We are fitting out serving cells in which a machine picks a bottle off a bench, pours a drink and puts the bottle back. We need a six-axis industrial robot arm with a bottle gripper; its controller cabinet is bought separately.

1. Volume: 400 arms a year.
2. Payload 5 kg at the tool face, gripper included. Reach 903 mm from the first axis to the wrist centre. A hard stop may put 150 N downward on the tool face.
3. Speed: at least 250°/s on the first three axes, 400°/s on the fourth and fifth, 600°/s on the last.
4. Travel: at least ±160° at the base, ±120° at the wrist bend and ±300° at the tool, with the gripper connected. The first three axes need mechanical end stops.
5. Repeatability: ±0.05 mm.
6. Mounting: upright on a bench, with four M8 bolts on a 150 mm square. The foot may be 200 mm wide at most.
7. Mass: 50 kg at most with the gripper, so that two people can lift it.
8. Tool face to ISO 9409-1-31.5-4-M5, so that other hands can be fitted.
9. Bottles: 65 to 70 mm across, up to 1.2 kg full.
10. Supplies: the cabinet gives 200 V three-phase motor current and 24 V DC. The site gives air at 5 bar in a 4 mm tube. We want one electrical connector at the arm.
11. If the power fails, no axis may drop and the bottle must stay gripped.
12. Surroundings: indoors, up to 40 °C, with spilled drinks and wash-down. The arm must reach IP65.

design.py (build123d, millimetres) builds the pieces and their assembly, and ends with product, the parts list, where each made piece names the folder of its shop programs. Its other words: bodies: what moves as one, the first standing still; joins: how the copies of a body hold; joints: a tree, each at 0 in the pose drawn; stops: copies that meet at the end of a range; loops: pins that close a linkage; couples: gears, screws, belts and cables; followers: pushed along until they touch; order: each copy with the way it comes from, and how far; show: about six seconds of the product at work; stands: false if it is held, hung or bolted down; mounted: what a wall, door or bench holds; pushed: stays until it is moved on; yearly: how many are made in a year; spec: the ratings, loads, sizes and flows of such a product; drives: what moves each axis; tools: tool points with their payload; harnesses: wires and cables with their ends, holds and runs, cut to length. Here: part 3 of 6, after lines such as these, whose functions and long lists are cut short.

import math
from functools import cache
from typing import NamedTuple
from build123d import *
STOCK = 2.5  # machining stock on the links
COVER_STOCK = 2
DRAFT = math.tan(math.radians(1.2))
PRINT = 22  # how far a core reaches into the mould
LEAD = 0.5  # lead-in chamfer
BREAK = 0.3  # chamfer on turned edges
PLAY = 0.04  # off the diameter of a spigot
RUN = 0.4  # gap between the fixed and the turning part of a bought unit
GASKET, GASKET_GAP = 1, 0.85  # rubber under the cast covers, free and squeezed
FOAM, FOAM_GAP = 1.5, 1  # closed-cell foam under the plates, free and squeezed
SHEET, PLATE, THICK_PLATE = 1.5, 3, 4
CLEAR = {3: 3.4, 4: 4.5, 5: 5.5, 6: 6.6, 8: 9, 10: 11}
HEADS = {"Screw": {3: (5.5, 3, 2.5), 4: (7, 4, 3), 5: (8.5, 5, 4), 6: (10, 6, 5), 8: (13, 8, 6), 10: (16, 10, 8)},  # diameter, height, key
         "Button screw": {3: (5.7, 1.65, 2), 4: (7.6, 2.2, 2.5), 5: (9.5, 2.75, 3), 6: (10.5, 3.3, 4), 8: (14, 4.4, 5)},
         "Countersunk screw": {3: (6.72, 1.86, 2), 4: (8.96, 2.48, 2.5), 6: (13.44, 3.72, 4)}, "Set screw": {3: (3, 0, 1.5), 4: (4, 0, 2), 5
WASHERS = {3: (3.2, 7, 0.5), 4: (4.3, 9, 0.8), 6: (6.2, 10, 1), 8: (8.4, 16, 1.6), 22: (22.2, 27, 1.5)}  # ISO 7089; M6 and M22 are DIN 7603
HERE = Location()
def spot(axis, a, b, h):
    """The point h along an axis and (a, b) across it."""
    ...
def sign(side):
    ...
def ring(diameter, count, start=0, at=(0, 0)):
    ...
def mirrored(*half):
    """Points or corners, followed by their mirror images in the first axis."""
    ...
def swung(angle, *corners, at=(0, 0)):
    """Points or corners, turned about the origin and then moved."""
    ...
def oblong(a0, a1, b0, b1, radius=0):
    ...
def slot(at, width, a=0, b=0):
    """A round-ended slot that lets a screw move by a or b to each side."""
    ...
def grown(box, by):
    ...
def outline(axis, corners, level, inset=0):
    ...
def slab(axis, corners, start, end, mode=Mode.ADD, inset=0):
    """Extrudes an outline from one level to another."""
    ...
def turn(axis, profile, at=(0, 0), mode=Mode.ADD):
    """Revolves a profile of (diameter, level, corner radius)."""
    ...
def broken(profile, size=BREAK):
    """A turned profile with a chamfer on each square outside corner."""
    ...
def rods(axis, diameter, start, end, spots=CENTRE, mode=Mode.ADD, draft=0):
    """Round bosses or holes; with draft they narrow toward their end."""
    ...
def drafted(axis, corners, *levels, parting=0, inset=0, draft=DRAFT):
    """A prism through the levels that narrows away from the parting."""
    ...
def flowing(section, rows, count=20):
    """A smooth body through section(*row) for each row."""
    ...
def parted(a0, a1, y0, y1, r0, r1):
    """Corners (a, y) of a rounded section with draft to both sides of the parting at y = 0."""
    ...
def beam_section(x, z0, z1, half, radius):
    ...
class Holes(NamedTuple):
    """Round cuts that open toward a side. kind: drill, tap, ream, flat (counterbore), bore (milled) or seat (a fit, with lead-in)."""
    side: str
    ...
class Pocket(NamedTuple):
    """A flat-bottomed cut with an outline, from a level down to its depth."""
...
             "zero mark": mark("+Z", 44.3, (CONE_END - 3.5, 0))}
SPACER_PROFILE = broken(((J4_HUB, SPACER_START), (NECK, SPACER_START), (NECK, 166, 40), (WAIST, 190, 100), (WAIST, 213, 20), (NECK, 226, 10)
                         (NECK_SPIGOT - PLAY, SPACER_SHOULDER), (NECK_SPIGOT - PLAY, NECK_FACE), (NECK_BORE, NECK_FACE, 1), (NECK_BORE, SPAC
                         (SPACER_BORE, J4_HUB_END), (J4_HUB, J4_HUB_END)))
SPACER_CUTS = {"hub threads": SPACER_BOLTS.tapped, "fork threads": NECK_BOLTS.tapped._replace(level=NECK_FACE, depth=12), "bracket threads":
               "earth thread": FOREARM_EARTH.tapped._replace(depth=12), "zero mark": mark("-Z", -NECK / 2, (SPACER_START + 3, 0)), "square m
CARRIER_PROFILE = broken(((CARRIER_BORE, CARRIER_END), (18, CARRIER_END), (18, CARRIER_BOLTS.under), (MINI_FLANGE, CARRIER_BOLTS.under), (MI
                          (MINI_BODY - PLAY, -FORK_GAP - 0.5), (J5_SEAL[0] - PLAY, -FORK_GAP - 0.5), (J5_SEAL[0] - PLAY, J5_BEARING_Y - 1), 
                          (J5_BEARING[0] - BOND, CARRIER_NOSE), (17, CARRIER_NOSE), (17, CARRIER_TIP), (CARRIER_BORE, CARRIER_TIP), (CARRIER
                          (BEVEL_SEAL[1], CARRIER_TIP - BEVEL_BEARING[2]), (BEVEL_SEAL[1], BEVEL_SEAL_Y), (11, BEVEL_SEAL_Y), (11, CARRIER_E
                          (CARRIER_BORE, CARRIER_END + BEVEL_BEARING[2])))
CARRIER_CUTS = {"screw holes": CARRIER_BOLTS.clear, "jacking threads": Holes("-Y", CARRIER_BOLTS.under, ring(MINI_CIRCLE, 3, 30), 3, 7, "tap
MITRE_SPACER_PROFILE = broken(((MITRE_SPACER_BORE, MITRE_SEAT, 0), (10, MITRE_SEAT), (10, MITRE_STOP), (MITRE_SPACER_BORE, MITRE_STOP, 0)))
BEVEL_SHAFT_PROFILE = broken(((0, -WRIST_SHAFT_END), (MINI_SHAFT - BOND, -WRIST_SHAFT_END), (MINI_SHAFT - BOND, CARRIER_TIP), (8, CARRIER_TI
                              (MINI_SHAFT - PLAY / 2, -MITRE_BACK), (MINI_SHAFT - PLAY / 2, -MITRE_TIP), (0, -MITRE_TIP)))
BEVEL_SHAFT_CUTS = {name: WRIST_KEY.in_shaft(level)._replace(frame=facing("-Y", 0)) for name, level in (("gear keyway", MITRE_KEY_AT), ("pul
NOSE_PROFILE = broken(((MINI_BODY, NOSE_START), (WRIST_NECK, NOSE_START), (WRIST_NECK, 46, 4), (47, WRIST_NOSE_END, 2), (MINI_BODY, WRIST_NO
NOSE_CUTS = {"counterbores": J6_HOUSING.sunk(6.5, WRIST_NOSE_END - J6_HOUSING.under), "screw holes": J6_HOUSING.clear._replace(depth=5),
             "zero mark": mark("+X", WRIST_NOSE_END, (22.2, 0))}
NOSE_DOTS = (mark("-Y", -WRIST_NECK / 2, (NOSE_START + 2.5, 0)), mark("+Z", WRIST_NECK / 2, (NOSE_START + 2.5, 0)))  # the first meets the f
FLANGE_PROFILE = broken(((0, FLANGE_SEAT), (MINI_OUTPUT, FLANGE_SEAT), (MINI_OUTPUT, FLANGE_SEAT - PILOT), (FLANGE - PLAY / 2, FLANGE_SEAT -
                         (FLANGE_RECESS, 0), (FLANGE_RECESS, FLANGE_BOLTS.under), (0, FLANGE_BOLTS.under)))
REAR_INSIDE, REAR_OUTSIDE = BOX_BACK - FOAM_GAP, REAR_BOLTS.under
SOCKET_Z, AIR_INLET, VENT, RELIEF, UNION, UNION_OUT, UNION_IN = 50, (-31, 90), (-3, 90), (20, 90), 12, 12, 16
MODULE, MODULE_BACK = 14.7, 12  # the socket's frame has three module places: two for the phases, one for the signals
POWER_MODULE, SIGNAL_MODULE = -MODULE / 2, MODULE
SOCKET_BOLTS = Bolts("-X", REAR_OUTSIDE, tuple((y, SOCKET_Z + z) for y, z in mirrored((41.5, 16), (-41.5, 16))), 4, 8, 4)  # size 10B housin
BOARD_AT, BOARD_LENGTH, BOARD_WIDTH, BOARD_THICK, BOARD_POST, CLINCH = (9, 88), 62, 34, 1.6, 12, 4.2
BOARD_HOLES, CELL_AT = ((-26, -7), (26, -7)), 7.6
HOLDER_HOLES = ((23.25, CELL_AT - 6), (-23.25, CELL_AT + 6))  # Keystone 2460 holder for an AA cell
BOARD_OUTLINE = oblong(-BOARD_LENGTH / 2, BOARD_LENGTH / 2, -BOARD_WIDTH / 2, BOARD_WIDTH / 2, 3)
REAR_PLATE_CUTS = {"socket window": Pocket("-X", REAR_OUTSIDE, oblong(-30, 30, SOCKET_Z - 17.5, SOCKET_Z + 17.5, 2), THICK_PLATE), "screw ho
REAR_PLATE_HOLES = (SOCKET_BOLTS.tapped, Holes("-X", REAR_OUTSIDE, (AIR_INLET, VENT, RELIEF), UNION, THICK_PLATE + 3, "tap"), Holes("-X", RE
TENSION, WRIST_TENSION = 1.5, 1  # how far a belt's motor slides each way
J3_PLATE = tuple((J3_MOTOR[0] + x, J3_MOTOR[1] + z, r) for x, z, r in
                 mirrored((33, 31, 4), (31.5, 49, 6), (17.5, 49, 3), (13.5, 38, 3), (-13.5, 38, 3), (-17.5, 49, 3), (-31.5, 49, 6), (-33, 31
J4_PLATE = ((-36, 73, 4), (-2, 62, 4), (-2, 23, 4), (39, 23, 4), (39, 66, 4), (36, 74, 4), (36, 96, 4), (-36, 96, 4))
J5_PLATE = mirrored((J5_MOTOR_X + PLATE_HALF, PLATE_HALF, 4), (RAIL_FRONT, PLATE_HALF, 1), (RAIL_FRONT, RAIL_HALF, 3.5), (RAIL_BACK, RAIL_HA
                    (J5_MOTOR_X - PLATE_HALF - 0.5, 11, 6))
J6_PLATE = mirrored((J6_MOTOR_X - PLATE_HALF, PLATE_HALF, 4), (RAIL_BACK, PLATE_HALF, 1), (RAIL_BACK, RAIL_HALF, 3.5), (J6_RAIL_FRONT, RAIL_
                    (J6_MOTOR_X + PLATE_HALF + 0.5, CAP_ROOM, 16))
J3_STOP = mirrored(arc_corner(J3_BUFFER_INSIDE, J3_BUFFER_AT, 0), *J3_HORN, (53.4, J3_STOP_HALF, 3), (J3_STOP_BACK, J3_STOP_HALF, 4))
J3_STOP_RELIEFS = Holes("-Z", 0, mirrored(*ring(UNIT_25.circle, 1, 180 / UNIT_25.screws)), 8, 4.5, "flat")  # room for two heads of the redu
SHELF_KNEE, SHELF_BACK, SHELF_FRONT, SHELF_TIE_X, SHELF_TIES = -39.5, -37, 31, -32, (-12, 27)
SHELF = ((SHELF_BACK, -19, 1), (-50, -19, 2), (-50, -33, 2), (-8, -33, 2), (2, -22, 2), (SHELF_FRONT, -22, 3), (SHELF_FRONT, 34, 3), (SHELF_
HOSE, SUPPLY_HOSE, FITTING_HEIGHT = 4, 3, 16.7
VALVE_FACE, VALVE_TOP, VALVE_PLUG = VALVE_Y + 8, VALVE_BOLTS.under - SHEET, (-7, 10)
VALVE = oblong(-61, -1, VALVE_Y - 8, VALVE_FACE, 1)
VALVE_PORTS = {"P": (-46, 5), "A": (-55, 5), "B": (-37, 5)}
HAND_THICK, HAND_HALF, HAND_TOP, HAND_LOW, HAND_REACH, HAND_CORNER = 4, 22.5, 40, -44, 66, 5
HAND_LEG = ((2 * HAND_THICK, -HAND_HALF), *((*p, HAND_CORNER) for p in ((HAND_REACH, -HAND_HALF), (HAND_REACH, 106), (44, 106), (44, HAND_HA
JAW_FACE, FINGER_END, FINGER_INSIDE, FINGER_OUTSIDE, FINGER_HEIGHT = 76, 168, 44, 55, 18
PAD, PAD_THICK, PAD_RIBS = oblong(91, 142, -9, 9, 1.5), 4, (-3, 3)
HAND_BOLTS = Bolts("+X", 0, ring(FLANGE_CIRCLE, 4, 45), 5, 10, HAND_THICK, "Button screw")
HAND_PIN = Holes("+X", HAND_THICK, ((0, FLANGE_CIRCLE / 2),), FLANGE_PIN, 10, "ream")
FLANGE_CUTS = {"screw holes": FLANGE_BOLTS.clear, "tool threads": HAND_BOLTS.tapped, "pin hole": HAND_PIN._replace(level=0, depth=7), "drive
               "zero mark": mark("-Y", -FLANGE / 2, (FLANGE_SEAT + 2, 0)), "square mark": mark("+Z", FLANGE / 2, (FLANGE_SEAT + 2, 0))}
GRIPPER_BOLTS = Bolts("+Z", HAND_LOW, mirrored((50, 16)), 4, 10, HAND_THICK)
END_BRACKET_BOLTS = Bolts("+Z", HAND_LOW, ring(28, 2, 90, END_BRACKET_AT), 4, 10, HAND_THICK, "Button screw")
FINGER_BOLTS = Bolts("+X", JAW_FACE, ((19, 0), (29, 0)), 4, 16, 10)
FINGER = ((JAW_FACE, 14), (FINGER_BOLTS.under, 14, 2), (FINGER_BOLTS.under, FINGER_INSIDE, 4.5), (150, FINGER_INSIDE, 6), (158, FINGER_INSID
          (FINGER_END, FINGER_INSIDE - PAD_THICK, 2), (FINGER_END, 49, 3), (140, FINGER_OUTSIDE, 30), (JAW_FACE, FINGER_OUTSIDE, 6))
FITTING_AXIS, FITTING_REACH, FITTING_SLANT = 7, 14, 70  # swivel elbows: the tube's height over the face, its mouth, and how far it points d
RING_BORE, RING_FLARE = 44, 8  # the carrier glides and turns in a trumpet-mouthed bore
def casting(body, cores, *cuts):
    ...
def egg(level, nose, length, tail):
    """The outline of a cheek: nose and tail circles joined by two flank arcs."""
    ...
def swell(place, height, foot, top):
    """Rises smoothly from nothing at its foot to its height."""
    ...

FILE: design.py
def hump_section(level, front, back, half, fullness, share):
    points = []
    for cos, sin in ring(2, 36):
        reach, power = (front, 2) if cos > 0 else (back, fullness)
        radius = (abs(cos / reach) ** power + abs(sin / half) ** power) ** (-1 / power)
        x, y = radius * cos, radius * sin
        points.append(Vector(x, y, level + share * (swell(x, *HUMP_RIDGE) + swell(x, *HUMP_SHOULDER) * swell(y, 1, HUMP_ROWS[-1][3], LEFT_INSIDE - 3))))
    return Wire([Edge.make_spline(points, periodic=True, parameters=list(range(len(points) + 1)))])


@cache
def turret_body():
    with BuildPart() as cheek:
        add(flowing(egg, CHEEK_ROWS))
        add(drafted("Z", CHEEK_FACE, CHEEK_SEAM + COVER_STOCK, 110, parting=110, inset=1), mode=Mode.SUBTRACT)
    with BuildPart() as body:
        add([cheek.part.moved(LEFT_CHEEK), cheek.part.moved(RIGHT_CHEEK)])
        add(flowing(hump_section, HUMP_ROWS))
        rods("Z", BUFFER + 1, HUMP_TOP - 10, REAR_BUFFER[2] + COVER_STOCK, (REAR_BUFFER[:2],))
        add([drafted("Y", STOP_LUG, -14, 0, 14), drafted("Y", TURRET_PAD, 50, TURRET_RING_Y + COVER_STOCK, parting=50)])
    return body.part

@cache
def turret_cores():
    with BuildPart() as gap:
        add(drafted("Y", TURRET_GAP, RIGHT_INSIDE, 0, LEFT_INSIDE))
        slab("Z", TURRET_LID, SADDLE - 5, SADDLE + STOCK, Mode.SUBTRACT)
        add(drafted("Y", STOP_LUG, -14, 0, 14), mode=Mode.SUBTRACT)
        rods("Y", J2_PAD, RIGHT_INSIDE - 1, J2_OUTPUT + STOCK, (J2_AT,), Mode.SUBTRACT)
    with BuildPart() as bay:
        turn("Z", J1_BAY)
    with BuildPart() as cheek:
        add(flowing(egg, CHEEK_ROOM))
        slab("Z", CHEEK_FACE, CHEEK_SEAM - 5, 110, Mode.SUBTRACT, -TURRET_WALL)
    with BuildPart() as bosses:
        for x, y in SHOULDER_BOLTS.spots:
            add(drafted("Z", oblong(-7.5, 27, -7.5, 7.5, 6), LEFT_INSIDE, CHEEK_SEAM + PRINT + 5, parting=LEFT_INSIDE).moved(Pos(x, y) * Rot(0, 0, math.degrees(math.atan2(y, x)))))
    with BuildPart() as room:
        add([cheek.part.moved(LEFT_CHEEK), cheek.part.moved(RIGHT_CHEEK)])
        add(flowing(hump_section, HUMP_ROOM))
        slab("Y", TURRET_GAP, -CHEEK_SEAM, LEFT_INSIDE + 7, Mode.SUBTRACT, -TURRET_WALL)
        slab("Z", oblong(-120, 200, -110, 110), 140, TURRET_FLOOR - 4, Mode.SUBTRACT)
        rods("Z", SKIRT, TURRET_FLOOR - 5, TURRET_WEB, mode=Mode.SUBTRACT)
        slab("Y", TURRET_CHANNEL, 39.5, 73)
        rods("Z", 11, SADDLE - 12, SADDLE, TURRET_LID_BOLTS.spots, Mode.SUBTRACT)
        rods("Y", 13, TURRET_RING_Y - 15, TURRET_RING_Y, TURRET_RING_BOLTS.spots, Mode.SUBTRACT)
        rods("Y", 146, LEFT_INSIDE, J2_RING_BOLTS.face + STOCK, (J2_AT,), Mode.SUBTRACT)
        add(drafted("Z", CHEEK_MOUTH, CHEEK_SEAM - 8, CHEEK_SEAM + PRINT, parting=CHEEK_SEAM - 8).moved(LEFT_CHEEK))
        add(bosses.part.moved(LEFT_CHEEK), mode=Mode.SUBTRACT)
        rods("Y", J2_BEARING[0] - 2 * STOCK - 1, LEFT_INSIDE - 4, 68, (J2_AT,))
        rods("Z", 78, SADDLE - 12, SADDLE + 8)
        add(gap.part)
    return room.part, bay.part


def make_turret():
    return casting(turret_body(), turret_cores(), *TURRET_CUTS.values())


def cover_parting(bolts):
    """The level of a cover's rim as cast."""
    return bolts.face + sign(bolts.side) * (GASKET_GAP - COVER_STOCK)


@cache
def shoulder_cover_body():
    with BuildPart() as body:
        add(flowing(egg, CHEEK_ROWS))
        add(drafted("Z", CHEEK_FACE, cover_parting(SHOULDER_BOLTS), 110, parting=CHEEK_SEAM, inset=0.5), mode=Mode.INTERSECT)
    return body.part


@cache
def shoulder_cover_cores():
    rim = cover_parting(SHOULDER_BOLTS)
    with BuildPart() as room:
        add(flowing(egg, SHOULDER_COVER_ROOM, 10))
        add(drafted("Z", CHEEK_FACE, rim - 1, 110, parting=rim, inset=COVER_WALL + 0.5), mode=Mode.INTERSECT)
        for spots in (SHOULDER_BOLTS.spots, ring(146, 4, 45)[1:3], ring(162, 4, 45)[1:3]):
            rods("Z", 15, 104, rim - 2, spots, Mode.SUBTRACT, 2 * DRAFT)
    return (room.part,)


def arm_skin(wall):
    """The upper arm's beam and its round head; with a wall, the room inside them."""
    right = -PRONG_INSIDE if wall else ARM_RIGHT

    def section(z, back, front, left):
        return outline("Z", parted(back + wall, front - wall, right, left - wall, ARM_RIGHT_EDGE, ARM_EDGE - wall), z)

    x, z = HEAD_AT
    half = (*parted(x - HEAD_RADIUS, x + HEAD_RADIUS - wall, right, ARM_LEFT - wall, ARM_RIGHT_EDGE, ARM_EDGE - wall)[2:5], (x, ARM_LEFT - wall), (x, right))
    with BuildPart() as skin:
        add(flowing(section, ARM_ROWS, 36))
        revolve(Face(outline("Z", half, z)), Axis((x, 0, z), (0, -1, 0)), 180)
    return skin.part


@cache
def upper_arm_body():
    with BuildPart() as body:
        add(arm_skin(0))
        turn("Y", ((0, HUB_RIGHT), (HUB - 2, HUB_RIGHT, 2), (HUB + 1, 0), (HUB - 1, HUB_LEFT - 1.5, 2), (HUB - 7, HUB_LEFT + STOCK), (0, HUB_LEFT + STOCK)))
        add(drafted("Y", BELT_COVER, ARM_RIGHT + 8, BELT_FACE - STOCK, parting=ARM_RIGHT + 8, inset=-0.5))
        rods("Y", 14, 40, LOWER_RING_PAD + COVER_STOCK, LOWER_RING_BOLTS.spots, draft=DRAFT)
        add(drafted("Y", ARM_PAD, *ARM_PAD_SIDES))
    return body.part


@cache
def upper_arm_cores():
    with BuildPart() as gap:
        add(drafted("Y", ARM_GAP, -PRONG_INSIDE, 0, PRONG_INSIDE))
        rods("Y", UNIT_25.output - 2, -PRONG_INSIDE - 1, J3_PAD + STOCK, (J3_AT,), Mode.SUBTRACT)
    with BuildPart() as room:
        add(arm_skin(ARM_WALL))
        slab("Y", ARM_GAP, ARM_RIGHT, PRONG_INSIDE + ARM_WALL, Mode.SUBTRACT, -ARM_WALL)
        rods("Y", HUB, ARM_RIGHT, J2_WEB, mode=Mode.SUBTRACT)
        rods("Y", HUB - 2, HUB_WALL, HUB_LEFT, mode=Mode.SUBTRACT)
        rods("Y", 22, 42, 60, (ARM_NOTCH,), Mode.SUBTRACT)
        turn("Y", J2_BAY)
        rods("Y", CAP, PRONG_INSIDE, TRUNNION_SEAT + STOCK, (J3_AT,), Mode.SUBTRACT)
        rods("Y", CAP + 3, CAP_BOSS, ARM_LEFT, (J3_AT,), Mode.SUBTRACT)
        rods("Y", 20, PRONG_INSIDE, PRONG_TIE.face + STOCK, (ACCESS_AT,), Mode.SUBTRACT)
        for pad, bolts in ((LOWER_RING_PAD, LOWER_RING_BOLTS), (UPPER_RING_PAD, UPPER_RING_BOLTS)):
            rods("Y", 12, pad - 14.5, ARM_LEFT, bolts.spots, Mode.SUBTRACT)
        rods("Y", 9, ACCESS_SEAT - 8.5, ARM_LEFT, ACCESS_BOLTS.spots, Mode.SUBTRACT)
        rods("Y", CAP_HOLE - 2 * STOCK, ARM_LEFT - 10, ARM_LEFT + PRINT, (J3_AT,), draft=DRAFT)
        add(drafted("Y", J3_WINDOW, 3 - PRONG_INSIDE, BELT_FACE - PRINT, parting=3 - PRONG_INSIDE))
    return room.part, gap.part


def make_upper_arm():
    return casting(upper_arm_body(), upper_arm_cores(), *ARM_CUTS.values())


def elbow_skin(wall):
    """The elbow housing's box and belly up to the cover's seam; with a wall, the room inside them."""
    with BuildPart() as skin:
        add(flowing(lambda x, z0, z1, half, r: beam_section(x, z0 + wall, z1 - wall, half - wall, r - wall), ELBOW_ROWS, 24))
        slab("Z", parted(ELBOW_BACK + wall, 150, wall - ELBOW_HALF - 0.5, ELBOW_HALF + 0.5 - wall, 16 - wall, 16 - wall), -10, 160, Mode.INTERSECT)
        add(faced("+Z", oblong(-150, SEAM_FRONT + (3 * wall or -STOCK), -70, 70), -7 if wall else STOCK, 120, SEAM).solids(), mode=Mode.SUBTRACT)
        half, belly = BELLY_HALF - wall - 2.5 * bool(wall), BELLY - 2 * wall
        turn("Y", ((0, -half), (belly - 2.4, -half, 10), (belly, 0), (belly - 2.4, half, 10), (0, half)))
    return skin.part


@cache
def elbow_housing_body():
    with BuildPart() as body:
        add(elbow_skin(0))
        add(drafted("Y", PORT_BOSS, -6, 0, 39))
    return body.part


@cache
def elbow_housing_cores():
    pad = ELBOW_PAD - STOCK
    with BuildPart() as room:
        add(elbow_skin(ELBOW_WALL))
        slab("X", oblong(-60, 60, -20, 160), BULKHEAD, 130, Mode.SUBTRACT)
        rods("Y", 150, -BELLY_HALF, J3_SEAT + 10, mode=Mode.SUBTRACT)
        rods("Y", 40, pad, BELLY_HALF, mode=Mode.SUBTRACT)
        slab("Y", slot(ELBOW_TIE_AT, 9, b=TIE_PITCH / 2), ELBOW_TIE.face - 2, BELLY_HALF, Mode.SUBTRACT)
        slab("Y", PORT_BOSS, 6, BELLY_HALF, Mode.SUBTRACT)
        add(Holes("+Z", 0, HOOD_BOLTS.spots, 9, 13, "flat", SEAM).solids(), mode=Mode.SUBTRACT)
        add(Pocket("+Z", STOCK + 1, ELBOW_MOUTH, 14, SEAM).solids())
        add(Holes("+Z", STOCK + 2, VALVE_BOLTS.spots, 11, 19, "flat", SEAM).solids(), mode=Mode.SUBTRACT)
        add(Pocket("+Z", STOCK + 2, oblong(EXHAUST_X - 6, EXHAUST_X + 6, -55, VALVE_Y + 7, 5), 17, SEAM).solids(), mode=Mode.SUBTRACT)
        add(Holes("+Z", ELBOW_EARTH.face + STOCK, ELBOW_EARTH.spots, 13, 14, "flat", SEAM).solids(), mode=Mode.SUBTRACT)
        for y0, y1 in ((-55, -25.5), (25.5, 55)):
            slab("X", oblong(y0, y1, 83, 97, 3), J4_RIB - STOCK, J4_RIB + 10, Mode.SUBTRACT)
        add(drafted("Y", oblong(SEAM_BACK - 6, SEAM_FRONT - STOCK + 1.4, STOCK - 1.4, 45, 3), -56, 0, 56).moved(SEAM))
        turn("Y", J3_BAY)
        turn("X", J4_BAY, J4_AT)
    return (room.part,)


def make_elbow_housing():
    return casting(elbow_housing_body(), elbow_housing_cores(), *ELBOW_CUTS.values())


def hood_section(h, back, front, half, radius):
    return outline("Z", oblong(back, front, -half, half, radius), h)


@cache
def elbow_cover_body():
    floor = HOOD_BOLTS.under + COVER_STOCK
    flute = drafted("Z", slot((12, 0), 10, 12), floor, 60, parting=floor, draft=-DRAFT)
    with BuildPart() as body:
        add(flowing(hood_section, HOOD_ROWS, 28))
        add([flute.moved(Pos(x, y) * Rot(0, 0, math.copysign(angle, y))) for (x, y), angle in zip(HOOD_BOLTS.spots, HOOD_FLUTES + HOOD_FLUTES[::-1])], mode=Mode.SUBTRACT)
    return body.part


@cache
def elbow_cover_cores():
    with BuildPart() as room:
        add(flowing(hood_section, HOOD_ROOM))
        rods("Z", 20, 56, -5, HOOD_BOLTS.spots, Mode.SUBTRACT, DRAFT)
    return (room.part,)


def scoops(wall=0):
    """The hollows above and below the crotch, into which the flange swings; the upper one ends at the plug lid."""
    def section(x, floor, high):
        return Wire([Edge.make_ellipse(FORK_GAP - 0.3 + wall, high + wall, Plane((x, 0, floor + high), (0, 1, 0), (1, 0, 0)))])

    scoop = flowing(section, SCOOP_ROWS)
    return [scoop.split(Plane.YZ.offset(PLUG_LID[1][0] + 2 - wall)), scoop.moved(OTHER_SIDE)]


@cache
def fork_body():
    _, radius, half, edge = FORK_ROWS[-1]
    nose = [(c[1], c[0], *c[2:]) for c in (*parted(-radius, radius, -half, half, edge, edge)[2:5], (0, half), (0, -half))]
    with BuildPart() as body:
        add(flowing(lambda x, high, wide, r: beam_section(x, -high, high, wide, r), FORK_ROWS, 18))
        revolve(Face(outline("X", nose, 0)), Axis.Y, 180)
        (back, right, _), _, (front, left, _), _ = grown(PLUG_LID, 1)
        add(drafted("Y", oblong(back, front, 20, PLUG_SEAT + STOCK, 2), right, 0, left))
    return body.part


@cache
def fork_cores():
    with BuildPart() as gap:
        add(drafted("Y", oblong(CROTCH + COVER_STOCK, FORK_RADIUS + PRINT, -64, 64, 8), STOCK - FORK_GAP, 0, FORK_GAP - STOCK))
        add(scoops())
        for side in (1, -1):
            rods("Y", MINI_BODY - 2 * COVER_STOCK, 0, side * (FORK_SIDE + PRINT), draft=DRAFT)
    with BuildPart() as room:
        add(flowing(lambda x, high, wide, r: beam_section(x, FORK_WALL - high, high - FORK_WALL, wide - FORK_WALL, max(r - FORK_WALL, 3)), FORK_ROWS[:-1]))
        slab("X", oblong(-50, 50, -50, 50), NECK_BOLTS.under + STOCK, FORK_WINDOW[0][0] - 3, Mode.INTERSECT)
        add(scoops(FORK_WALL), mode=Mode.SUBTRACT)
        for side in (1, -1):
            slab("Y", oblong(-128, 0, -50, 50), side * 26, side * 50, Mode.SUBTRACT)
            slab("X", [(side * y, z) for y, z in FORK_TAIL_WALL], WRIST_COVER_END - 4, -128, Mode.SUBTRACT)
        slab("Z", grown(PLUG_LID, 4), PLUG_SEAT - 4.5, PLUG_SEAT + 5, Mode.SUBTRACT)
        rods("Z", 8, PLUG_SEAT - 8, PLUG_SEAT, PLUG_LID_BOLTS.spots, Mode.SUBTRACT)
        side, end = FORK_SIDE + STOCK, FORK_SIDE + PRINT
        waist = (*((x, z, 6) for x, z, _ in FORK_WINDOW[:2]), *FORK_WINDOW[2:])  # rounder where the scoops come close
        rows = ((waist, 18), (FORK_WINDOW, FORK_GAP), (FORK_WINDOW, side), (FORK_WINDOW, end))
        add(Solid.make_loft([outline("Y", corners, y, DRAFT * max(abs(y) - side, 0)) for corners, y in mirrored(*rows[::-1])], ruled=True))
        turn("X", ((0, FORK_START - PRINT - 2), (NECK_BORE - 2 * STOCK, FORK_START - PRINT), (NECK_BORE - 2 * STOCK, FORK_START + 13), (0, FORK_START + 13)))
    return room.part, gap.part


def make_fork():
    sides = [cut._replace(frame=frame) for frame in (HERE, OTHER_SIDE) for cut in FORK_SIDE_CUTS.values()]
    return casting(fork_body(), fork_cores(), *FORK_CUTS.values(), *sides)


@cache
def wrist_body():
    end = BARREL_HALF + COVER_STOCK
    with BuildPart() as body:
        turn("Y", ((0, -end), (BARREL - 1.3, -end), (BARREL, 0), (BARREL - 1.3, end), (0, end)))
        turn("X", ((0, 0), (WRIST_NECK - 2, 0), (WRIST_NECK - 0.2, J6_SEAT - 3), (WRIST_NECK - 0.2, WRIST_NECK_END + STOCK), (0, WRIST_NECK_END + STOCK)))
        turn("Y", ((0, J5_OUTPUT + 3), (36, J5_OUTPUT + 3, 3), (37.5, end + 1), (0, end + 1)), mode=Mode.SUBTRACT)
        turn("Y", ((0, -1), (28, -1, 3), (30, -end - 1), (0, -end - 1)), mode=Mode.SUBTRACT)
    return body.part


def make_wrist_body():
    return casting(wrist_body(), (), *WRIST_CUTS.values())


def dished(axis, corners, rim, top, edge, inset=0):
    """A cover's drafted wall with a round edge up to its flat top."""
    way = math.copysign(1, top - rim)
    wall = abs(top - rim) - edge
    rows = [(rim, 0), (rim + way * wall / 2, DRAFT * wall)]
    rows += [(top - way * edge * (1 - math.sin(a)), 2 * DRAFT * wall + edge * (1 - math.cos(a))) for a in map(math.radians, (2, 22, 45, 68, 88))]
    return flowing(lambda h, lean: outline(axis, corners, h, inset + lean), rows, 10)


# ---------------------------------------------------------------- cast covers and their gaskets
def cover_cuts(bolts, extent, counterbore, depth):
    """The rim, which stands off by the gasket, and the sunk screw holes."""
    bolts = bolts._replace(frame=HERE)
    return {"rim": faced(("+" if sign(bolts.side) < 0 else "-") + bolts.side[1], extent, bolts.face + sign(bolts.side) * GASKET_GAP),
            "counterbores": bolts.sunk(counterbore, depth), "screw holes": bolts.clear}


SHOULDER_COVER_CUTS = cover_cuts(SHOULDER_BOLTS, oblong(-82, 78, -78, 78), 9, 12)
BELT_COVER_CUTS = cover_cuts(BELT_COVER_BOLTS, ARM_CUTS["belt face"].corners, 8, 6)
ELBOW_COVER_CUTS = cover_cuts(HOOD_BOLTS, oblong(-86, 94, -55, 55), 8, COVER_STOCK + 1)
WRIST_COVER_CUTS = {**cover_cuts(WRIST_COVER_BOLTS, oblong(WRIST_COVER_END - 3, 36, -36, 36), 6.5, 13), "dimples": Holes("+Y", WRIST_COVER_TOP + LEAD, WRIST_DIMPLES, 3, 2 * LEAD)}


@cache
def make_shoulder_cover():
    return casting(shoulder_cover_body(), shoulder_cover_cores(), *SHOULDER_COVER_CUTS.values())


@cache
def belt_cover_body():
    return dished("Y", BELT_COVER, cover_parting(BELT_COVER_BOLTS), BELT_COVER_TOP, 10)


@cache
def belt_cover_cores():
    rim = cover_parting(BELT_COVER_BOLTS)
    with BuildPart() as room:
        add(dished("Y", BELT_COVER, rim + 1, BELT_COVER_TOP + 3.5, 6.5, 3.5))
        rods("Y", 14, BELT_COVER_TOP, rim + 2, BELT_COVER_BOLTS.spots, Mode.SUBTRACT, DRAFT)
    return (room.part,)


@cache
def make_belt_cover():
    return casting(belt_cover_body(), belt_cover_cores(), *BELT_COVER_CUTS.values())


@cache
def make_elbow_cover():
    return casting(elbow_cover_body(), elbow_cover_cores(), *ELBOW_COVER_CUTS.values())


def wrist_cover_section(y, side, tail):
    half = WRIST_COVER_HALF - side
    return outline("Y", mirrored((half, half, half - 0.1), (-70, half, 200), (WRIST_COVER_END + tail, half - 4.5, 14 - side / 2)), y)


@cache
def wrist_cover_body():
    return flowing(wrist_cover_section, WRIST_COVER_ROWS, 10)


@cache
def wrist_cover_cores():
    with BuildPart() as room:
        add(flowing(wrist_cover_section, WRIST_COVER_ROOM, 10))
        rods("Y", 10.5, WRIST_COVER_TOP, 36, WRIST_COVER_BOLTS.spots, Mode.SUBTRACT, 2 * DRAFT)
    return (room.part,)


@cache
def make_wrist_cover():
    return casting(wrist_cover_body(), wrist_cover_cores(), *WRIST_COVER_CUTS.values())


def gasket(cover, bolts):
    """A flat gasket with the outline of a cover's rim."""
    down = spot(bolts.side, 0, 0, -sign(bolts.side))
    with BuildPart() as sheet:
        extrude(cover.faces().filter_by(GeomType.PLANE).sort_by(Axis((0, 0, 0), down))[-1], amount=GASKET, dir=down)
    return sheet.part


def make_shoulder_gasket():
    return gasket(make_shoulder_cover(), SHOULDER_BOLTS)


def make_belt_gasket():
    return gasket(make_belt_cover(), BELT_COVER_BOLTS)


def make_elbow_gasket():
    return gasket(make_elbow_cover(), HOOD_BOLTS)


def make_wrist_gasket():
    return gasket(make_wrist_cover(), WRIST_COVER_BOLTS)


# ---------------------------------------------------------------- turned pieces
def turned(axis, profile, *cuts, at=(0, 0)):
    with BuildPart() as piece:
        turn(axis, profile, at)
        machine(*cuts)
    return piece.part


def half_tooth(module, teeth, radius, backlash):
    """Half the angle that a 20 degree involute tooth fills at a radius."""
    pitch = module * teeth / 2
    slants = [math.acos(min(pitch * math.cos(math.radians(20)) / r, 1)) for r in (pitch, radius)]
    return (math.pi * module / 2 - backlash) / (2 * pitch) + math.tan(slants[0]) - slants[0] - math.tan(slants[1]) + slants[1]


def flank(module, teeth, backlash):
    """Points up one side of a tooth gap that lies on the x axis."""
    radii = [module * (teeth / 2 + height) for height in (-1.25, -0.7, 0, 0.6, 1.2)]
    return [Vector(r, 0).rotate(Axis.Z, 180 / teeth - math.degrees(half_tooth(module, teeth, r, backlash))) for r in radii]


def cut_teeth(teeth, start):
    side = flank(J1_MODULE, teeth, J1_BACKLASH)
    other = [Vector(p.X, -p.Y) for p in side[::-1]]
    gap = Face(Wire([Edge.make_spline(side), Edge.make_line(side[-1], other[0]), Edge.make_spline(other), Edge.make_line(other[-1], side[0])]))
    with Locations((0, 0, start)), PolarLocations(0, teeth, 180 / teeth):
        add(Solid.extrude(gap, (0, 0, J1_FACE)), mode=Mode.SUBTRACT)


def make_j1_wheel():
    with BuildPart() as wheel:
        turn("Z", J1_WHEEL_PROFILE)
        machine(*J1_WHEEL_CUTS.values())
        cut_teeth(J1_WHEEL, J1_GEAR_LOW)
    return wheel.part


def make_j1_pinion():
    with BuildPart() as pinion:
        turn("Z", J1_PINION_PROFILE)
        machine(LARGE_KEY.in_hub(MOTOR_SHOULDER, PINION_TOP))
        cut_teeth(J1_PINION, PINION_LOW)
    return pinion.part


def make_j1_tube():
    return turned("Z", J1_TUBE_PROFILE, *J1_TUBE_CUTS.values())


def make_j2_adapter():
    return turned("Y", J2_ADAPTER_PROFILE, *J2_ADAPTER_CUTS.values())


def make_j2_ring():
    with BuildPart() as hub:
        turn("Y", J2_RING_PROFILE)
        slab("Y", J2_RING_FLANGE, J2_RING_START, J2_RING_BOLTS.under, Mode.INTERSECT)
        machine(*J2_RING_CUTS.values())
    return hub.part


def make_j2_drum():
    bridge = 2 * DRUM_TIE_Y - DRUM_END
    with BuildPart() as drum:
        turn("Y", [(*corner, 0.8) for corner in tube(DRUM_BORE, DRUM, DRUM_START, DRUM_END)])
        for angle in J2_LOBES_AT[2::3]:
            slab("Y", swung(angle, *mirrored((DRUM_BORE / 2 + LEAD, 7), (J2_LOBE_CIRCLE / 2 + J2_LOBE, J2_LOBE, J2_LOBE))), DRUM_BOLTS.face, DRUM_BOLTS.under)
        slab("Y", ((0, 0), *(ring(2 * DRUM, 1, angle)[0] for angle in DRUM_WINDOW)), DRUM_BOLTS.face, DRUM_END, Mode.SUBTRACT)
        slab("Y", swung(DRUM_TIE, *oblong(0, DRUM, -TIE_NOTCH / 2, TIE_NOTCH / 2)), bridge - 2.5, bridge, Mode.SUBTRACT)
        machine(DRUM_BOLTS.clear)
    return drum.part

def make_j2_sleeve():
    return turned("Y", J2_SLEEVE_PROFILE, *J2_SLEEVE_CUTS.values(), at=J2_AT)


def make_j3_sleeve():
    return turned("Y", J3_SLEEVE_PROFILE, *J3_SLEEVE_CUTS.values(), at=J3_AT)


def make_j3_ring():
    return turned("Y", J3_RING_PROFILE, *J3_RING_CUTS.values(), at=J3_AT)


def make_stop_pin():
    return turned("Z", STOP_PIN_PROFILE)


def make_j3_pin():
    return turned("Y", J3_PIN_PROFILE, *J3_PIN_CUTS.values(), at=J3_PIN_AT)


def make_j3_hub():
    return turned("Z", J3_HUB_PROFILE, LARGE_KEY.in_hub(J3_HUB_START, J3_HUB_BOLTS.under), *J3_HUB_CUTS.values())


def make_j3_guard():
    x, z = ELBOW_TIE_AT
    with BuildPart() as guard:
        turn("Y", GUARD_PROFILE)
        slab("Y", oblong(x - 4, x + 13, z - TIE_FOOT / 2, z + TIE_FOOT / 2, 3), ELBOW_TIE.under, ELBOW_TIE.face - SHEET)
        machine(ELBOW_TIE.clear)
    return guard.part


def make_j3_shaft():
    return turned("Y", J3_SHAFT_PROFILE, *J3_SHAFT_CUTS.values())


def make_trunnion():
    return turned("Y", TRUNNION_PROFILE, *TRUNNION_CUTS.values(), at=J3_AT)


def make_trunnion_liner():
    return turned("Y", LINER_PROFILE, at=J3_AT)


def make_elbow_cap():
    with BuildPart() as cap:
        turn("Y", CAP_PROFILE)
        turn("Y", tube(*CAP_GROOVE), mode=Mode.SUBTRACT)
        machine(*CAP_CUTS.values())
    return cap.part


def make_j4_pulley():
    groove = Pocket("-X", J4_PULLEY_BOLTS.under, slot((J4_GROOVE + 1, 0), GROOVE_WIDTH, 1), J4_PULLEY_END - J4_PULLEY_BOLTS.under)
    with BuildPart() as pulley:
        turn("X", J4_PULLEY_PROFILE)
        machine(*J4_PULLEY_CUTS.values())
        add([groove.solids()[0].rotate(Axis.X, 360 * k / J4_BELT[1]) for k in range(J4_BELT[1])], mode=Mode.SUBTRACT)
    return pulley.part


def make_j4_hub():
    return turned("X", J4_HUB_PROFILE, *J4_HUB_CUTS.values())


def make_j4_tube():
    return turned("X", J4_TUBE_PROFILE, *J4_TUBE_CUTS.values())


def make_elbow_nose():
    return turned("X", CONE_PROFILE, *CONE_CUTS.values())


def make_forearm_spacer():
    return turned("X", SPACER_PROFILE, *SPACER_CUTS.values())


def make_bevel_carrier():
    return turned("Y", CARRIER_PROFILE, *CARRIER_CUTS.values())


def make_bevel_shaft():
    return turned("Y", BEVEL_SHAFT_PROFILE, *BEVEL_SHAFT_CUTS.values())


def make_mitre_spacer():
    return turned("X", MITRE_SPACER_PROFILE)


def make_wrist_nose():
    return turned("X", NOSE_PROFILE, *NOSE_CUTS.values(), *NOSE_DOTS)


def make_tool_flange():
    return turned("X", FLANGE_PROFILE, *FLANGE_CUTS.values())


# ---------------------------------------------------------------- sheet pieces
def plate(axis, corners, start, end, *cuts, inset=0):
    with BuildPart() as piece:
        slab(axis, corners, start, end, inset=inset)
        machine(*cuts)
    return piece.part


def make_sole_plate():
    return plate("Z", SOLE, SOLE_DEPTH - FOAM_GAP, SOLE_BOLTS.under, SOLE_BOLTS.clear, inset=0.5)


def make_sole_gasket():
    return plate("Z", SOLE, SOLE_DEPTH, SOLE_DEPTH - FOAM, Pocket("+Z", SOLE_DEPTH, HATCH, FOAM), SOLE_BOLTS.clear, inset=0.5)


def make_rear_plate():
    return plate("X", REAR_PLATE, REAR_INSIDE, REAR_OUTSIDE, *REAR_PLATE_CUTS.values(), *REAR_PLATE_HOLES)


def make_rear_gasket():
    return plate("X", REAR_PLATE, BOX_BACK, BOX_BACK - FOAM, Pocket("+X", BOX_BACK, REAR_WINDOW, FOAM), REAR_BOLTS.clear)


def make_turret_lid():
    return plate("Z", TURRET_LID, SADDLE + FOAM_GAP, TURRET_LID_BOLTS.under, TURRET_LID_BOLTS.clear)


def make_lid_gasket():
    return plate("Z", TURRET_LID, SADDLE, SADDLE + FOAM, bore("+Z", TURRET_CUTS["floor"].d, SADDLE + FOAM, SADDLE), TURRET_LID_BOLTS.clear)


def make_access_plate():
    return plate("Y", ACCESS_PLATE, ACCESS_SEAT + FOAM_GAP, ARM_LEFT, ACCESS_BOLTS.clear, inset=0.5)


def make_access_gasket():
    return plate("Y", ACCESS_PLATE, ACCESS_SEAT, ACCESS_SEAT + FOAM, ARM_CUTS["access window"]._replace(level=ARM_LEFT), ACCESS_BOLTS.clear, inset=0.5)


def make_j3_motor_plate():
    outside = J3_PLATE_BOLTS.under
    slots = [Pocket("-Y", outside, slot(p, J3_PLATE_THICK, b=TENSION), J3_PLATE_THICK) for p in J3_PLATE_BOLTS.spots]
    return plate("Y", J3_PLATE, BELT_FACE, outside, bore("-Y", SERVO_400.pilot + 0.4, outside, BELT_FACE, at=J3_MOTOR), *slots, J3_MOTOR_BOLTS.tapped)


def make_j4_motor_plate():
    slots = [Pocket("+X", J4_RIB, slot(p, CLEAR[4], b=TENSION), THICK_PLATE) for p in J4_PLATE_BOLTS.spots]
    return plate("X", J4_PLATE, J4_MOTOR_FACE, J4_RIB, bore("+X", SERVO_80.pilot + 0.3, J4_RIB, J4_MOTOR_FACE, at=J4_MOTOR),
                 bore("+X", 22, J4_RIB, J4_MOTOR_FACE, at=J4_AT), *slots, J4_MOTOR_BOLTS.clear)


def countersink(bolts):
    head = HEADS[bolts.head][bolts.size][0] / 2
    add([Solid.make_cone(0, head + 1, head + 1).moved(place * Pos(0, 0, -head)) for place in bolts.places], mode=Mode.SUBTRACT)


def wrist_plate(corners, x):
    top, bolts = MOTOR_LEDGE + PLATE, WRIST_MOTOR_BOLTS._replace(frame=Pos(x, 0, 0))
    slots = [Pocket("+Y", top, slot(p, CLEAR[3], WRIST_TENSION), PLATE) for p in LEDGE_BOLTS.spots]
    with BuildPart() as piece:
        slab("Y", corners, MOTOR_LEDGE, top)
        machine(bore("+Y", SERVO_80.pilot + 0.3, top, MOTOR_LEDGE, at=(x, 0)), *slots, bolts.clear)
        countersink(bolts)
    return piece.part


def make_wrist_motor_plate():
    return wrist_plate(J5_PLATE, J5_MOTOR_X)


def make_j6_motor_plate():
    return wrist_plate(J6_PLATE, J6_MOTOR_X)


def make_plug_lid():
    return plate("Z", PLUG_LID, PLUG_SEAT + FOAM_GAP, PLUG_LID_BOLTS.under, PLUG_LID_BOLTS.clear)


def make_plug_gasket():
    return plate("Z", PLUG_LID, PLUG_SEAT, PLUG_SEAT + FOAM, Pocket("+Z", PLUG_SEAT + FOAM, PLUG_WINDOW, FOAM), PLUG_LID_BOLTS.clear)


def make_stop_plate():
    with BuildPart() as piece:
        slab("Z", STOP_PLATE, STOP_SEAT, BOX_TOP, inset=STOP_PLAY / 2)
        machine(Pocket("+Z", BOX_TOP, stop_track(STOP_PIN + STOP_PLAY), STOP_THICK), STOP_BOLTS.clear)
        countersink(STOP_BOLTS)
    return piece.part


def make_j3_stop():
    return plate("Z", J3_STOP, 0, J3_STOP_THICK, J3_STOP_BOLTS.sunk(9, J3_STOP_THICK - J3_STOP_BOLTS.grip), J3_STOP_BOLTS.clear, J3_STOP_RELIEFS)


def make_end_washer():
    return turned("Z", tube(CLEAR[5], END_WASHER, 0, PLATE))


def tie_outline(length):
    """The flat of a tie strip or bracket: a foot for two screws, a tongue, and the waist that keeps the tie."""
    foot, tongue, waist, near, far = TIE_FOOT / 2, TIE_TONGUE / 2, TIE_WAIST / 2, length - TIE_END - TIE_NOTCH / 2, length - TIE_END + TIE_NOTCH / 2
    return mirrored((-4, foot, 2), (4, foot, 1), (4, tongue, 1), (near, tongue, 0.8), (near, waist, 0.8), (far, waist, 0.8), (far, tongue, 0.8), (length, tongue, 2))


def tie_leg(height, flag):
    """The corners (up, across) of a bracket's upright leg, whose tongue goes straight on or stands to one side."""
    half = TIE_TONGUE / 2
    if not flag:
        return tie_outline(height)[3:-3]
    return (height - half, half, 1), *swung(90, *tie_outline(TIE_FLAG)[3:-3], at=(height, 0)), (height + half, -half, 2)


def tie_flat(corners):
    return plate("Z", corners, 0, SHEET, Holes("+Z", SHEET, ring(TIE_PITCH, 2, 90), CLEAR[3], SHEET))


def make_tie_strip(length=STRIP_LENGTH):
    return tie_flat(tie_outline(length))


def make_tie_bracket(reach, height, flag=False):
    knee, half = reach - 2 * SHEET, TIE_TONGUE / 2
    with BuildPart() as bracket:
        add(make_tie_strip(reach + STRIP_LENGTH))
        split(bisect_by=Plane.YZ.offset(knee), keep=Keep.BOTTOM)
        slab("Y", ((knee, 0), (reach, 0, 2 * SHEET), (reach, 2 * SHEET), (reach - SHEET, 2 * SHEET), (reach - SHEET, SHEET, SHEET), (knee, SHEET)), -half, half)
        slab("X", [(y, z, *radius) for z, y, *radius in ((2 * SHEET, half), *tie_leg(height, flag), (2 * SHEET, -half))], reach - SHEET, reach)
    return bracket.part


SHELF_TONGUE_AT = Pos(SHELF_KNEE, 0, VALVE_TOP) * Rot(0, SEAM_SLANT, 0) * Rot(0, 0, 180)
SHELF_SETBACK = 2 * SHEET * math.tan(math.radians(SEAM_SLANT / 2))


def shelf_flat(*tongue):
    half = TIE_TONGUE / 2
    slots = [Pocket("+Z", VALVE_BOLTS.under, slot((SHELF_TIE_X, y + side * 3.5), 2, TIE_NOTCH / 2 - LEAD), SHEET) for y in SHELF_TIES for side in (1, -1)]
    return plate("Z", (*SHELF, (SHELF_BACK, half, 1), *tongue, (SHELF_BACK, -half, 1)), VALVE_TOP, VALVE_BOLTS.under, *slots, VALVE_BOLTS._replace(frame=HERE).clear)


def make_plug_shelf():
    half, root = TIE_TONGUE / 2, SHELF_KNEE + SHELF_SETBACK
    tongue = plate("Z", ((SHELF_SETBACK, half), *tie_leg(TIE_FLAG, False), (SHELF_SETBACK, -half)), 0, SHEET)
    with BuildPart() as shelf:
        add(shelf_flat((root, half), (root, -half)))
        revolve(Face(outline("X", oblong(-half, half, VALVE_TOP, VALVE_BOLTS.under), root)), Axis((root, 0, VALVE_TOP + 2 * SHEET), (0, 1, 0)), SEAM_SLANT)
        add(tongue.moved(SHELF_TONGUE_AT))
    return shelf.part


def make_hand_bracket():
    knee, top = 2 * HAND_THICK, HAND_LOW + HAND_THICK
    with BuildPart() as bracket:
        slab("X", ((-HAND_HALF, HAND_LOW + knee), (HAND_HALF, HAND_LOW + knee), (HAND_HALF, HAND_TOP, HAND_CORNER), (-HAND_HALF, HAND_TOP, HAND_CORNER)), 0, HAND_THICK)
        slab("Y", ((0, HAND_LOW + knee), (0, HAND_LOW, knee), (knee, HAND_LOW), (knee, top), (HAND_THICK, top, HAND_THICK), (HAND_THICK, HAND_LOW + knee)), -HAND_HALF, HAND_HALF)
        slab("Z", HAND_LEG, HAND_LOW, top)
        machine(HAND_BOLTS.clear, GRIPPER_BOLTS.clear, END_BRACKET_BOLTS.clear, HAND_PIN)
    return bracket.part


def make_finger():
    """Drawn about the gripper's middle plane, so that it serves both jaws."""
    return plate("Z", FINGER, -FINGER_HEIGHT / 2, FINGER_HEIGHT / 2, FINGER_BOLTS.clear)


def make_finger_pad():
    (start, *_), (end, *_) = PAD[:2]
    face = FINGER_INSIDE - PAD_THICK
    return plate("Y", PAD, face, FINGER_INSIDE, *(Pocket("-Y", face, oblong(start, end, z - 0.1, z + 0.1), 0.3) for z in PAD_RIBS))


def make_battery_board():
    return plate("Z", BOARD_OUTLINE, 0, BOARD_THICK, Holes("+Z", BOARD_THICK, BOARD_HOLES, 3.2, BOARD_THICK), Holes("+Z", BOARD_THICK, HOLDER_HOLES, 2.6, BOARD_THICK))


# ---------------------------------------------------------------- standard parts
def hexagon(flats, start, end, mode=Mode.ADD):
    slab("Z", ring(flats / math.cos(math.pi / 6), 6), start, end, mode)


def tube(inside, outside, start, end):
    return (inside, start), (outside, start), (outside, end), (inside, end)


@cache
def make_screw(head, size, length):
    across, high, key = HEADS[head][size]
    top = {"Screw": ((size, 0), (across, 0), (across, high * 0.9), (across - high * 0.2, high), (0, high)),
           "Button screw": ((size, 0), (across, 0), (across, high * 0.15), (across * 0.75, high * 0.75, size * 0.6), (key * 1.2, high), (0, high)),
           "Countersunk screw": ((size, -high), (across, 0), (0, 0)), "Set screw": ((size, 0), (0, 0))}[head]
    with BuildPart() as screw:
        turn("Z", ((0, -length), (size * 0.8, -length), (size, size * 0.1 - length), *top))
        hexagon(key, top[-1][1], top[-1][1] - size * 0.4, Mode.SUBTRACT)
    return screw.part


@cache
def make_washer(size):
    inside, outside, thick = WASHERS[size]
    return turned("Z", tube(inside, outside, 0, thick))


def make_lock_washer():
    _, outside, thick = WASHERS[4]
    with BuildPart() as washer:
        add(make_washer(4))
        with PolarLocations(outside / 2, 12):
            Box(2.4, 0.6, 2 * thick, mode=Mode.SUBTRACT)
    return washer.part


def make_key(size):
    with BuildPart() as key:
        with BuildSketch():
            SlotOverall(size.length, size.width)
        extrude(amount=size.width)
        chamfer(key.faces().filter_by(Axis.Z).edges(), min(BREAK, size.width / 10))
    return key.part


def make_dowel(size):
    return turned("Z", broken(tube(0, size - PLAY / 2, 0, 2 * size), size / 10))


def make_shim(inside, outside, thick):
    return turned("Z", tube(inside, outside, 0, thick))


def make_o_ring(inside, cord):
    with BuildPart() as seal:
        Torus((inside + cord) / 2, cord / 2)
    return seal.part


def make_inner_ring(inside, outside, width):
    return turned("Z", tube(inside, inside + (outside - inside) / 3 - RUN / 2, 0, width))


def make_outer_ring(inside, outside, width):
    return turned("Z", broken(tube(inside + (outside - inside) / 3 + RUN / 2, outside, 0, width)))

def make_four_point_ring(part):
    """A ring of the J2 bearing; the balls are drawn as a ridge on the inner one"""
    inside, outside, width = J2_BEARING
    seat, race = (inside, (inside + outside) / 2 - 2 - RUN / 2) if part == "inner" else (outside, (inside + outside) / 2 - 2 + RUN / 2)
    return turned("Z", broken(((seat, 0), (race, 0), (race, width / 2 - 2), (race + 4, width / 2, 0), (race, width / 2 + 2), (race, width), (seat, width))))


def make_shaft_seal(inside, outside, width):
    """Its back lies on z = 0; the rows are shares of the way from shaft to seat, and of the width."""
    rows = ((0.9, 0), (1, 0.1), (1, 0.9), (0.9, 1), (0.7, 1), (0.7, 0.3), (0.35, 0.3), (0.35, 0.95), (0.25, 0.95), (0, 0.7), (0.25, 0.3), (0.25, 0))
    return turned("Z", [(inside - PLAY + (outside - inside + PLAY) * across, width * up) for across, up in rows])


def make_buffer(diameter):
    return turned("Z", ((0, 0), (diameter, 0), (diameter, BUFFER_THICK, 1.5), (0, BUFFER_THICK)))


def make_stop_buffer():
    return turned("Z", broken(tube(STOP_PIN, STOP_BUFFER, STOP_COLLAR, STOP_TOP), LEAD))


def make_j3_buffer():
    thick, width, height = J3_BUFFER
    return plate("Y", oblong(-width / 2, width / 2, 0, thick), -height / 2, height / 2)


def make_screw_plug():
    with BuildPart() as plug:
        turn("Z", broken(((0, -14), (J2_PLUG, -14), (J2_PLUG, 0), (27, 0), (27, 4), (0, 4)), LEAD))
        hexagon(10, 4, -3.5, Mode.SUBTRACT)
    return plug.part


def make_post(length):
    with BuildPart() as post:
        hexagon(8, 0, length)
        rods("Z", 5, 0, -POST_STUD)
        rods("Z", 5, length, length - POST_THREAD, mode=Mode.SUBTRACT)
    return post.part


def make_board_post():
    return turned("Z", tube(3, CLINCH, 0, BOARD_POST))


def make_air_fitting():
    with BuildPart() as fitting:
        turn("Z", ((0, -4), (4, -4), (5, -3.5), (5, 0), (9.6, 0), (9.6, 13, 1), (0, 13)))
        rods("X", 8, 0, FITTING_REACH, ((0, FITTING_AXIS),))
        hexagon(4, 13, 10.5, Mode.SUBTRACT)
        machine(bore("+X", HOSE + 0.2, FITTING_REACH, -2, at=(0, FITTING_AXIS)), bore("+Z", 2.5, FITTING_AXIS, -4))
    return fitting.part


def make_air_union(thread, inside, outside, inner_hose=HOSE):
    with BuildPart() as union:
        turn("Z", ((0, -inside), (thread - 1.5, -inside), (thread - 1.5, -8), (thread, -8), (thread, 0), (10, 0), (10, outside), (0, outside)))
        hexagon(thread + 2, 0, 4)
        rods("Z", inner_hose + 0.2, -inside, 0, mode=Mode.SUBTRACT)
        rods("Z", HOSE + 0.2, 0, outside, mode=Mode.SUBTRACT)
    return union.part


def make_vent(height):
    with BuildPart() as vent:
        turn("Z", ((0, -6), (UNION, -6), (UNION, 1), (13.5, 1), (13.5, height, 1.5), (0, height)))
        hexagon(14, 0, 3)
        rods("Z", 7, -6, height - 2, mode=Mode.SUBTRACT)
    return vent.part


def make_silencer():
    with BuildPart() as silencer:
        add(make_screw("Set screw", SILENCER.d, 6))
        rods("Z", 3, -6, -3.2, mode=Mode.SUBTRACT)
    return silencer.part


def make_heat_sign():
    """Lies on the flat top of the elbow cover, in the frame of its seam."""
    (side, thick), (top, back, front, *_) = HEAT_SIGN, HOOD_ROWS[-1]
    corners = ring(side / math.cos(math.pi / 6), 3, 0, ((back + front) / 2, 0))
    return plate("Z", tuple((*p, 2) for p in corners), top, top + thick)


def make_earth_bar():
    """Lies on z = 0; the wires go in along y, each under a screw of its own."""
    ways = [(EARTH_PITCH * (k - (EARTH_WAYS - 1) / 2), 0) for k in range(EARTH_WAYS)]
    with BuildPart() as bar:
        slab("Z", oblong(-42, 42, -4, 4), 0, EARTH_BAR_HEIGHT)
        rods("Z", 4.5, EARTH_BAR_HEIGHT, EARTH_BAR_HEIGHT + 3, ways)
        rods("Y", 3.5, -4, 4, [(x, EARTH_BAR_HEIGHT / 2) for x, _ in ways], Mode.SUBTRACT)
        rods("Z", CLEAR[4], 0, EARTH_BAR_HEIGHT, [(x - EARTH_BAR_AT[0], 0) for x, _ in BASE_EARTH.spots], Mode.SUBTRACT)
    return bar.part


def make_valve():
    x, z = VALVE_PLUG
    ports = [Holes("+Y", VALVE_FACE, (at,), (SUPPLY_HOSE if port == "P" else HOSE) + 0.2, 5, "flat") for port, at in VALVE_PORTS.items()]
    exhaust = [bore("-Z", d, 0, depth, at=(EXHAUST_X, VALVE_Y)) for d, depth in ((6.2, 0.75 * EXHAUST_RING[1]), (3, 5))]
    return plate("Z", VALVE, 0, VALVE_TOP, *ports, *exhaust, Pocket("+Y", VALVE_FACE, oblong(x - 2.5, x + 2.5, z - 4.2, z + 4.2), 5), VALVE_BOLTS._replace(frame=HERE).clear)


def make_robot_socket():
    with BuildPart() as socket:
        slab("Z", oblong(-46.5, 46.5, -21.5, 21.5, 4), 0, SOCKET_BOLTS.grip)
        slab("Z", oblong(-36.5, 36.5, -21.5, 21.5, 5), SOCKET_BOLTS.grip, 28)
        slab("Z", oblong(-33, 33, -18.5, 18.5, 3), 8, 28, Mode.SUBTRACT)
        slab("Z", oblong(-29, 29, -17, 17, 2), -MODULE_BACK, 12)  # the frame, with an earth contact at each end
        for x, half in ((POWER_MODULE, MODULE - 0.2), (SIGNAL_MODULE, MODULE / 2 - 0.2)):
            slab("Z", oblong(x - half, x + half, -17, 17, 1), 12, 24)
        rods("Y", 5, -25.5, 25.5, ((-20, 16), (20, 16)))  # pins for the hood's locking levers
        rods("Z", 3.5, 24, 14, [(POWER_MODULE + 6.5 * (x - 1.5), 6.5 * y) for x in range(4) for y in range(-2, 3)], Mode.SUBTRACT)
        rods("Z", 1.7, 24, 14, [(SIGNAL_MODULE + 2.9 * (x - 1.5), 3.2 * y) for x in range(4) for y in range(-4, 5)], Mode.SUBTRACT)
        rods("Z", CLEAR[4], 0, SOCKET_BOLTS.grip, [(y, z - SOCKET_Z) for y, z in SOCKET_BOLTS.spots], Mode.SUBTRACT)
    return socket.part


RING_HOLES = ((0, -RING_PITCH), (0, 0), (0, RING_PITCH))
RING_SEAMS = (38, 142)  # where the ring's cap meets its cradle


def make_guide_ring(cap=False):
    """The cradle of a gliding feed-through, or its cap. It stands on z = 0, and the carrier passes along x."""
    middle, half = (0, RING_HEIGHT / 2), RING_WIDTH / 2
    mouth = RING_BORE + 2 * RING_FLARE + 2
    with BuildPart() as guide:
        slab("Z", oblong(1 - half, half - 1, -RING_PAD / 2, RING_PAD / 2, 6), 0, RING_HEIGHT)
        rods("X", mouth, -half, half, (middle,), Mode.SUBTRACT)
        turn("X", ((RING_BORE, -half, RING_FLARE), (RING_OUTSIDE, -half, 3), (RING_OUTSIDE, half, 3), (RING_BORE, half, RING_FLARE)), middle)
        machine(Holes("+Z", RING_HEIGHT, RING_HOLES, 9, 8, "flat"), Holes("+Z", middle[1], RING_HOLES[::2], 9.5, middle[1] - RING_FOOT, "flat"),
                Holes("+Z", RING_HEIGHT, RING_HOLES, CLEAR[5], RING_HEIGHT))
        slab("X", (middle, *(ring(2 * RING_OUTSIDE, 1, angle, middle)[0] for angle in RING_SEAMS)), -RING_WIDTH, RING_WIDTH, Mode.INTERSECT if cap else Mode.SUBTRACT)
    return guide.part


def make_ring_insert():
    return turned("Z", broken(tube(CLEAR[5], 9, RING_HEIGHT - 8, RING_HEIGHT + 0.3)))


# ---------------------------------------------------------------- servomotors: face on z = 0, shaft up, sockets toward y
def make_motor_socket():
    """The block that holds a motor's two sockets; it lies on y = 0, either way round, and the plugs come out along z."""
    mouths = [Pocket("+Z", 0, oblong(x - wide / 2, x + wide / 2, (SOCKET_HEIGHT - high) / 2, (SOCKET_HEIGHT + high) / 2), 6.5) for x, wide, high in (POWER_SOCKET, SIGNAL_SOCKET)]
    return plate("Z", oblong(-SOCKET_BLOCK / 2, SOCKET_BLOCK / 2, 0, SOCKET_HEIGHT), -SOCKET_DEPTH, 0, *mouths)


def motor_body(servo, start, end):
    half = servo.frame / 2
    slab("Z", oblong(-half, half, -half, half), start, end)
    rods("Z", servo.corners, start, end, mode=Mode.INTERSECT)
    if half > 20:
        rods("Z", 13, min(start, -MOTOR_FLANGE), end, ring(servo.circle + 3, 4, 45), Mode.SUBTRACT)


def brake_start(servo):
    return servo.cap_length + servo.brake - servo.length


def make_motor_stator(servo):
    half, end = servo.frame / 2, brake_start(servo)
    with BuildPart() as stator:
        motor_body(servo, 0, end)
        turn("Z", broken(tube(0, servo.pilot - PLAY / 2, -1, MOTOR_PILOT)))
        rods("Z", servo.shaft + 3 + RUN, end, MOTOR_PILOT, mode=Mode.SUBTRACT)
        rods("Z", half + RUN, end, -8, mode=Mode.SUBTRACT)
        machine(servo.holes)
    return stator.part


def make_motor_brake(servo):
    start = brake_start(servo)
    with BuildPart() as brake:
        motor_body(servo, start, start - servo.brake)
        machine(bore("+Z", servo.frame * 0.75 + 1, start, start - 5), bore("+Z", servo.shaft + RUN, start, -servo.length))
    return brake.part


def make_motor_encoder(servo):
    start = servo.cap_length - servo.length
    return turned("Z", ((0, -servo.length), (servo.cap, -servo.length, 2), (servo.cap, start), (servo.cap - 4, start), (servo.cap - 4, start - 5), (0, start - 5)))


def make_motor_rotor(servo, *cuts):
    """Shaft, magnet drum, brake disc and code disc."""
    d, tip, disc, code = servo.shaft - PLAY / 2, servo.shaft_length, brake_start(servo) - 2.5, servo.cap_length - servo.length - 3
    with BuildPart() as rotor:
        turn("Z", broken(tube(0, d, code - 1, tip)))
        rods("Z", servo.shaft + 3, -9, servo.shoulder)
        rods("Z", servo.frame / 2, brake_start(servo) + 3, -8 - RUN)
        rods("Z", servo.frame * 0.75, disc, disc - 2.1)
        rods("Z", servo.cap - 8, code, code - 1)
        machine(servo.key.in_shaft(servo.key_at), *cuts)
    return rotor.part


# ---------------------------------------------------------------- strain wave units; their teeth and rollers are not drawn
def make_unit_housing(unit):
    top, body = unit.out_level - 3, unit.body - PLAY / 2
    profile = ((unit.shaft + 2 * RUN, -unit.depth), (body, -unit.depth), (body, 0), (unit.flange, 0), (unit.flange, unit.flange_thick), (body, unit.flange_thick),
               (body, top), (unit.output + 2 * RUN, top), (unit.output + 2 * RUN, 2), (unit.shaft + 2 * RUN, 2))
    return turned("Z", broken(profile, LEAD), Holes("+Z", unit.flange_thick, ring(unit.circle, unit.screws), CLEAR[unit.screw], unit.flange_thick))


def make_unit_output(unit):
    return turned("Z", broken(tube(unit.shaft + 2 * RUN, unit.output - PLAY / 2, 2 + RUN, unit.out_level), LEAD), unit.out_threads)


def make_unit_input(unit):
    collar, end = -unit.depth - RUN, unit.input - PLAY / 2
    profile = ((unit.bore, unit.in_level), (end, unit.in_level), (end, collar), (unit.shaft, collar), (unit.shaft, unit.out_level + 1), (unit.bore, unit.out_level + 1))
    return turned("Z", broken(profile), unit.in_threads)


J2_OUT_THREADS = Holes("-Y", J2_OUTPUT, ring(55, 8), 10, 15, "flat")
J2_IN_THREADS = Holes("+Y", J2_SEAT, J2_ADAPTER_BOLTS.spots, 5, 9, "flat")


def make_j2_unit_housing():
    front, neck, flange = J2_OUTPUT + 3, J2_HOUSING.under, J2_FLANGE - 2 * PLAY
    profile = ((J2_OUTPUT_D + RUN, front), (J2_BODY, front), (J2_BODY, neck), (flange, neck), (flange, J2_SEAT), (J2_ROOM, J2_SEAT), (J2_ROOM, J2_SEAT - 2), (J2_OUTPUT_D + RUN, J2_SEAT - 2))
    return turned("Y", broken(profile), J2_HOUSING.clear, J2_IN_THREADS)
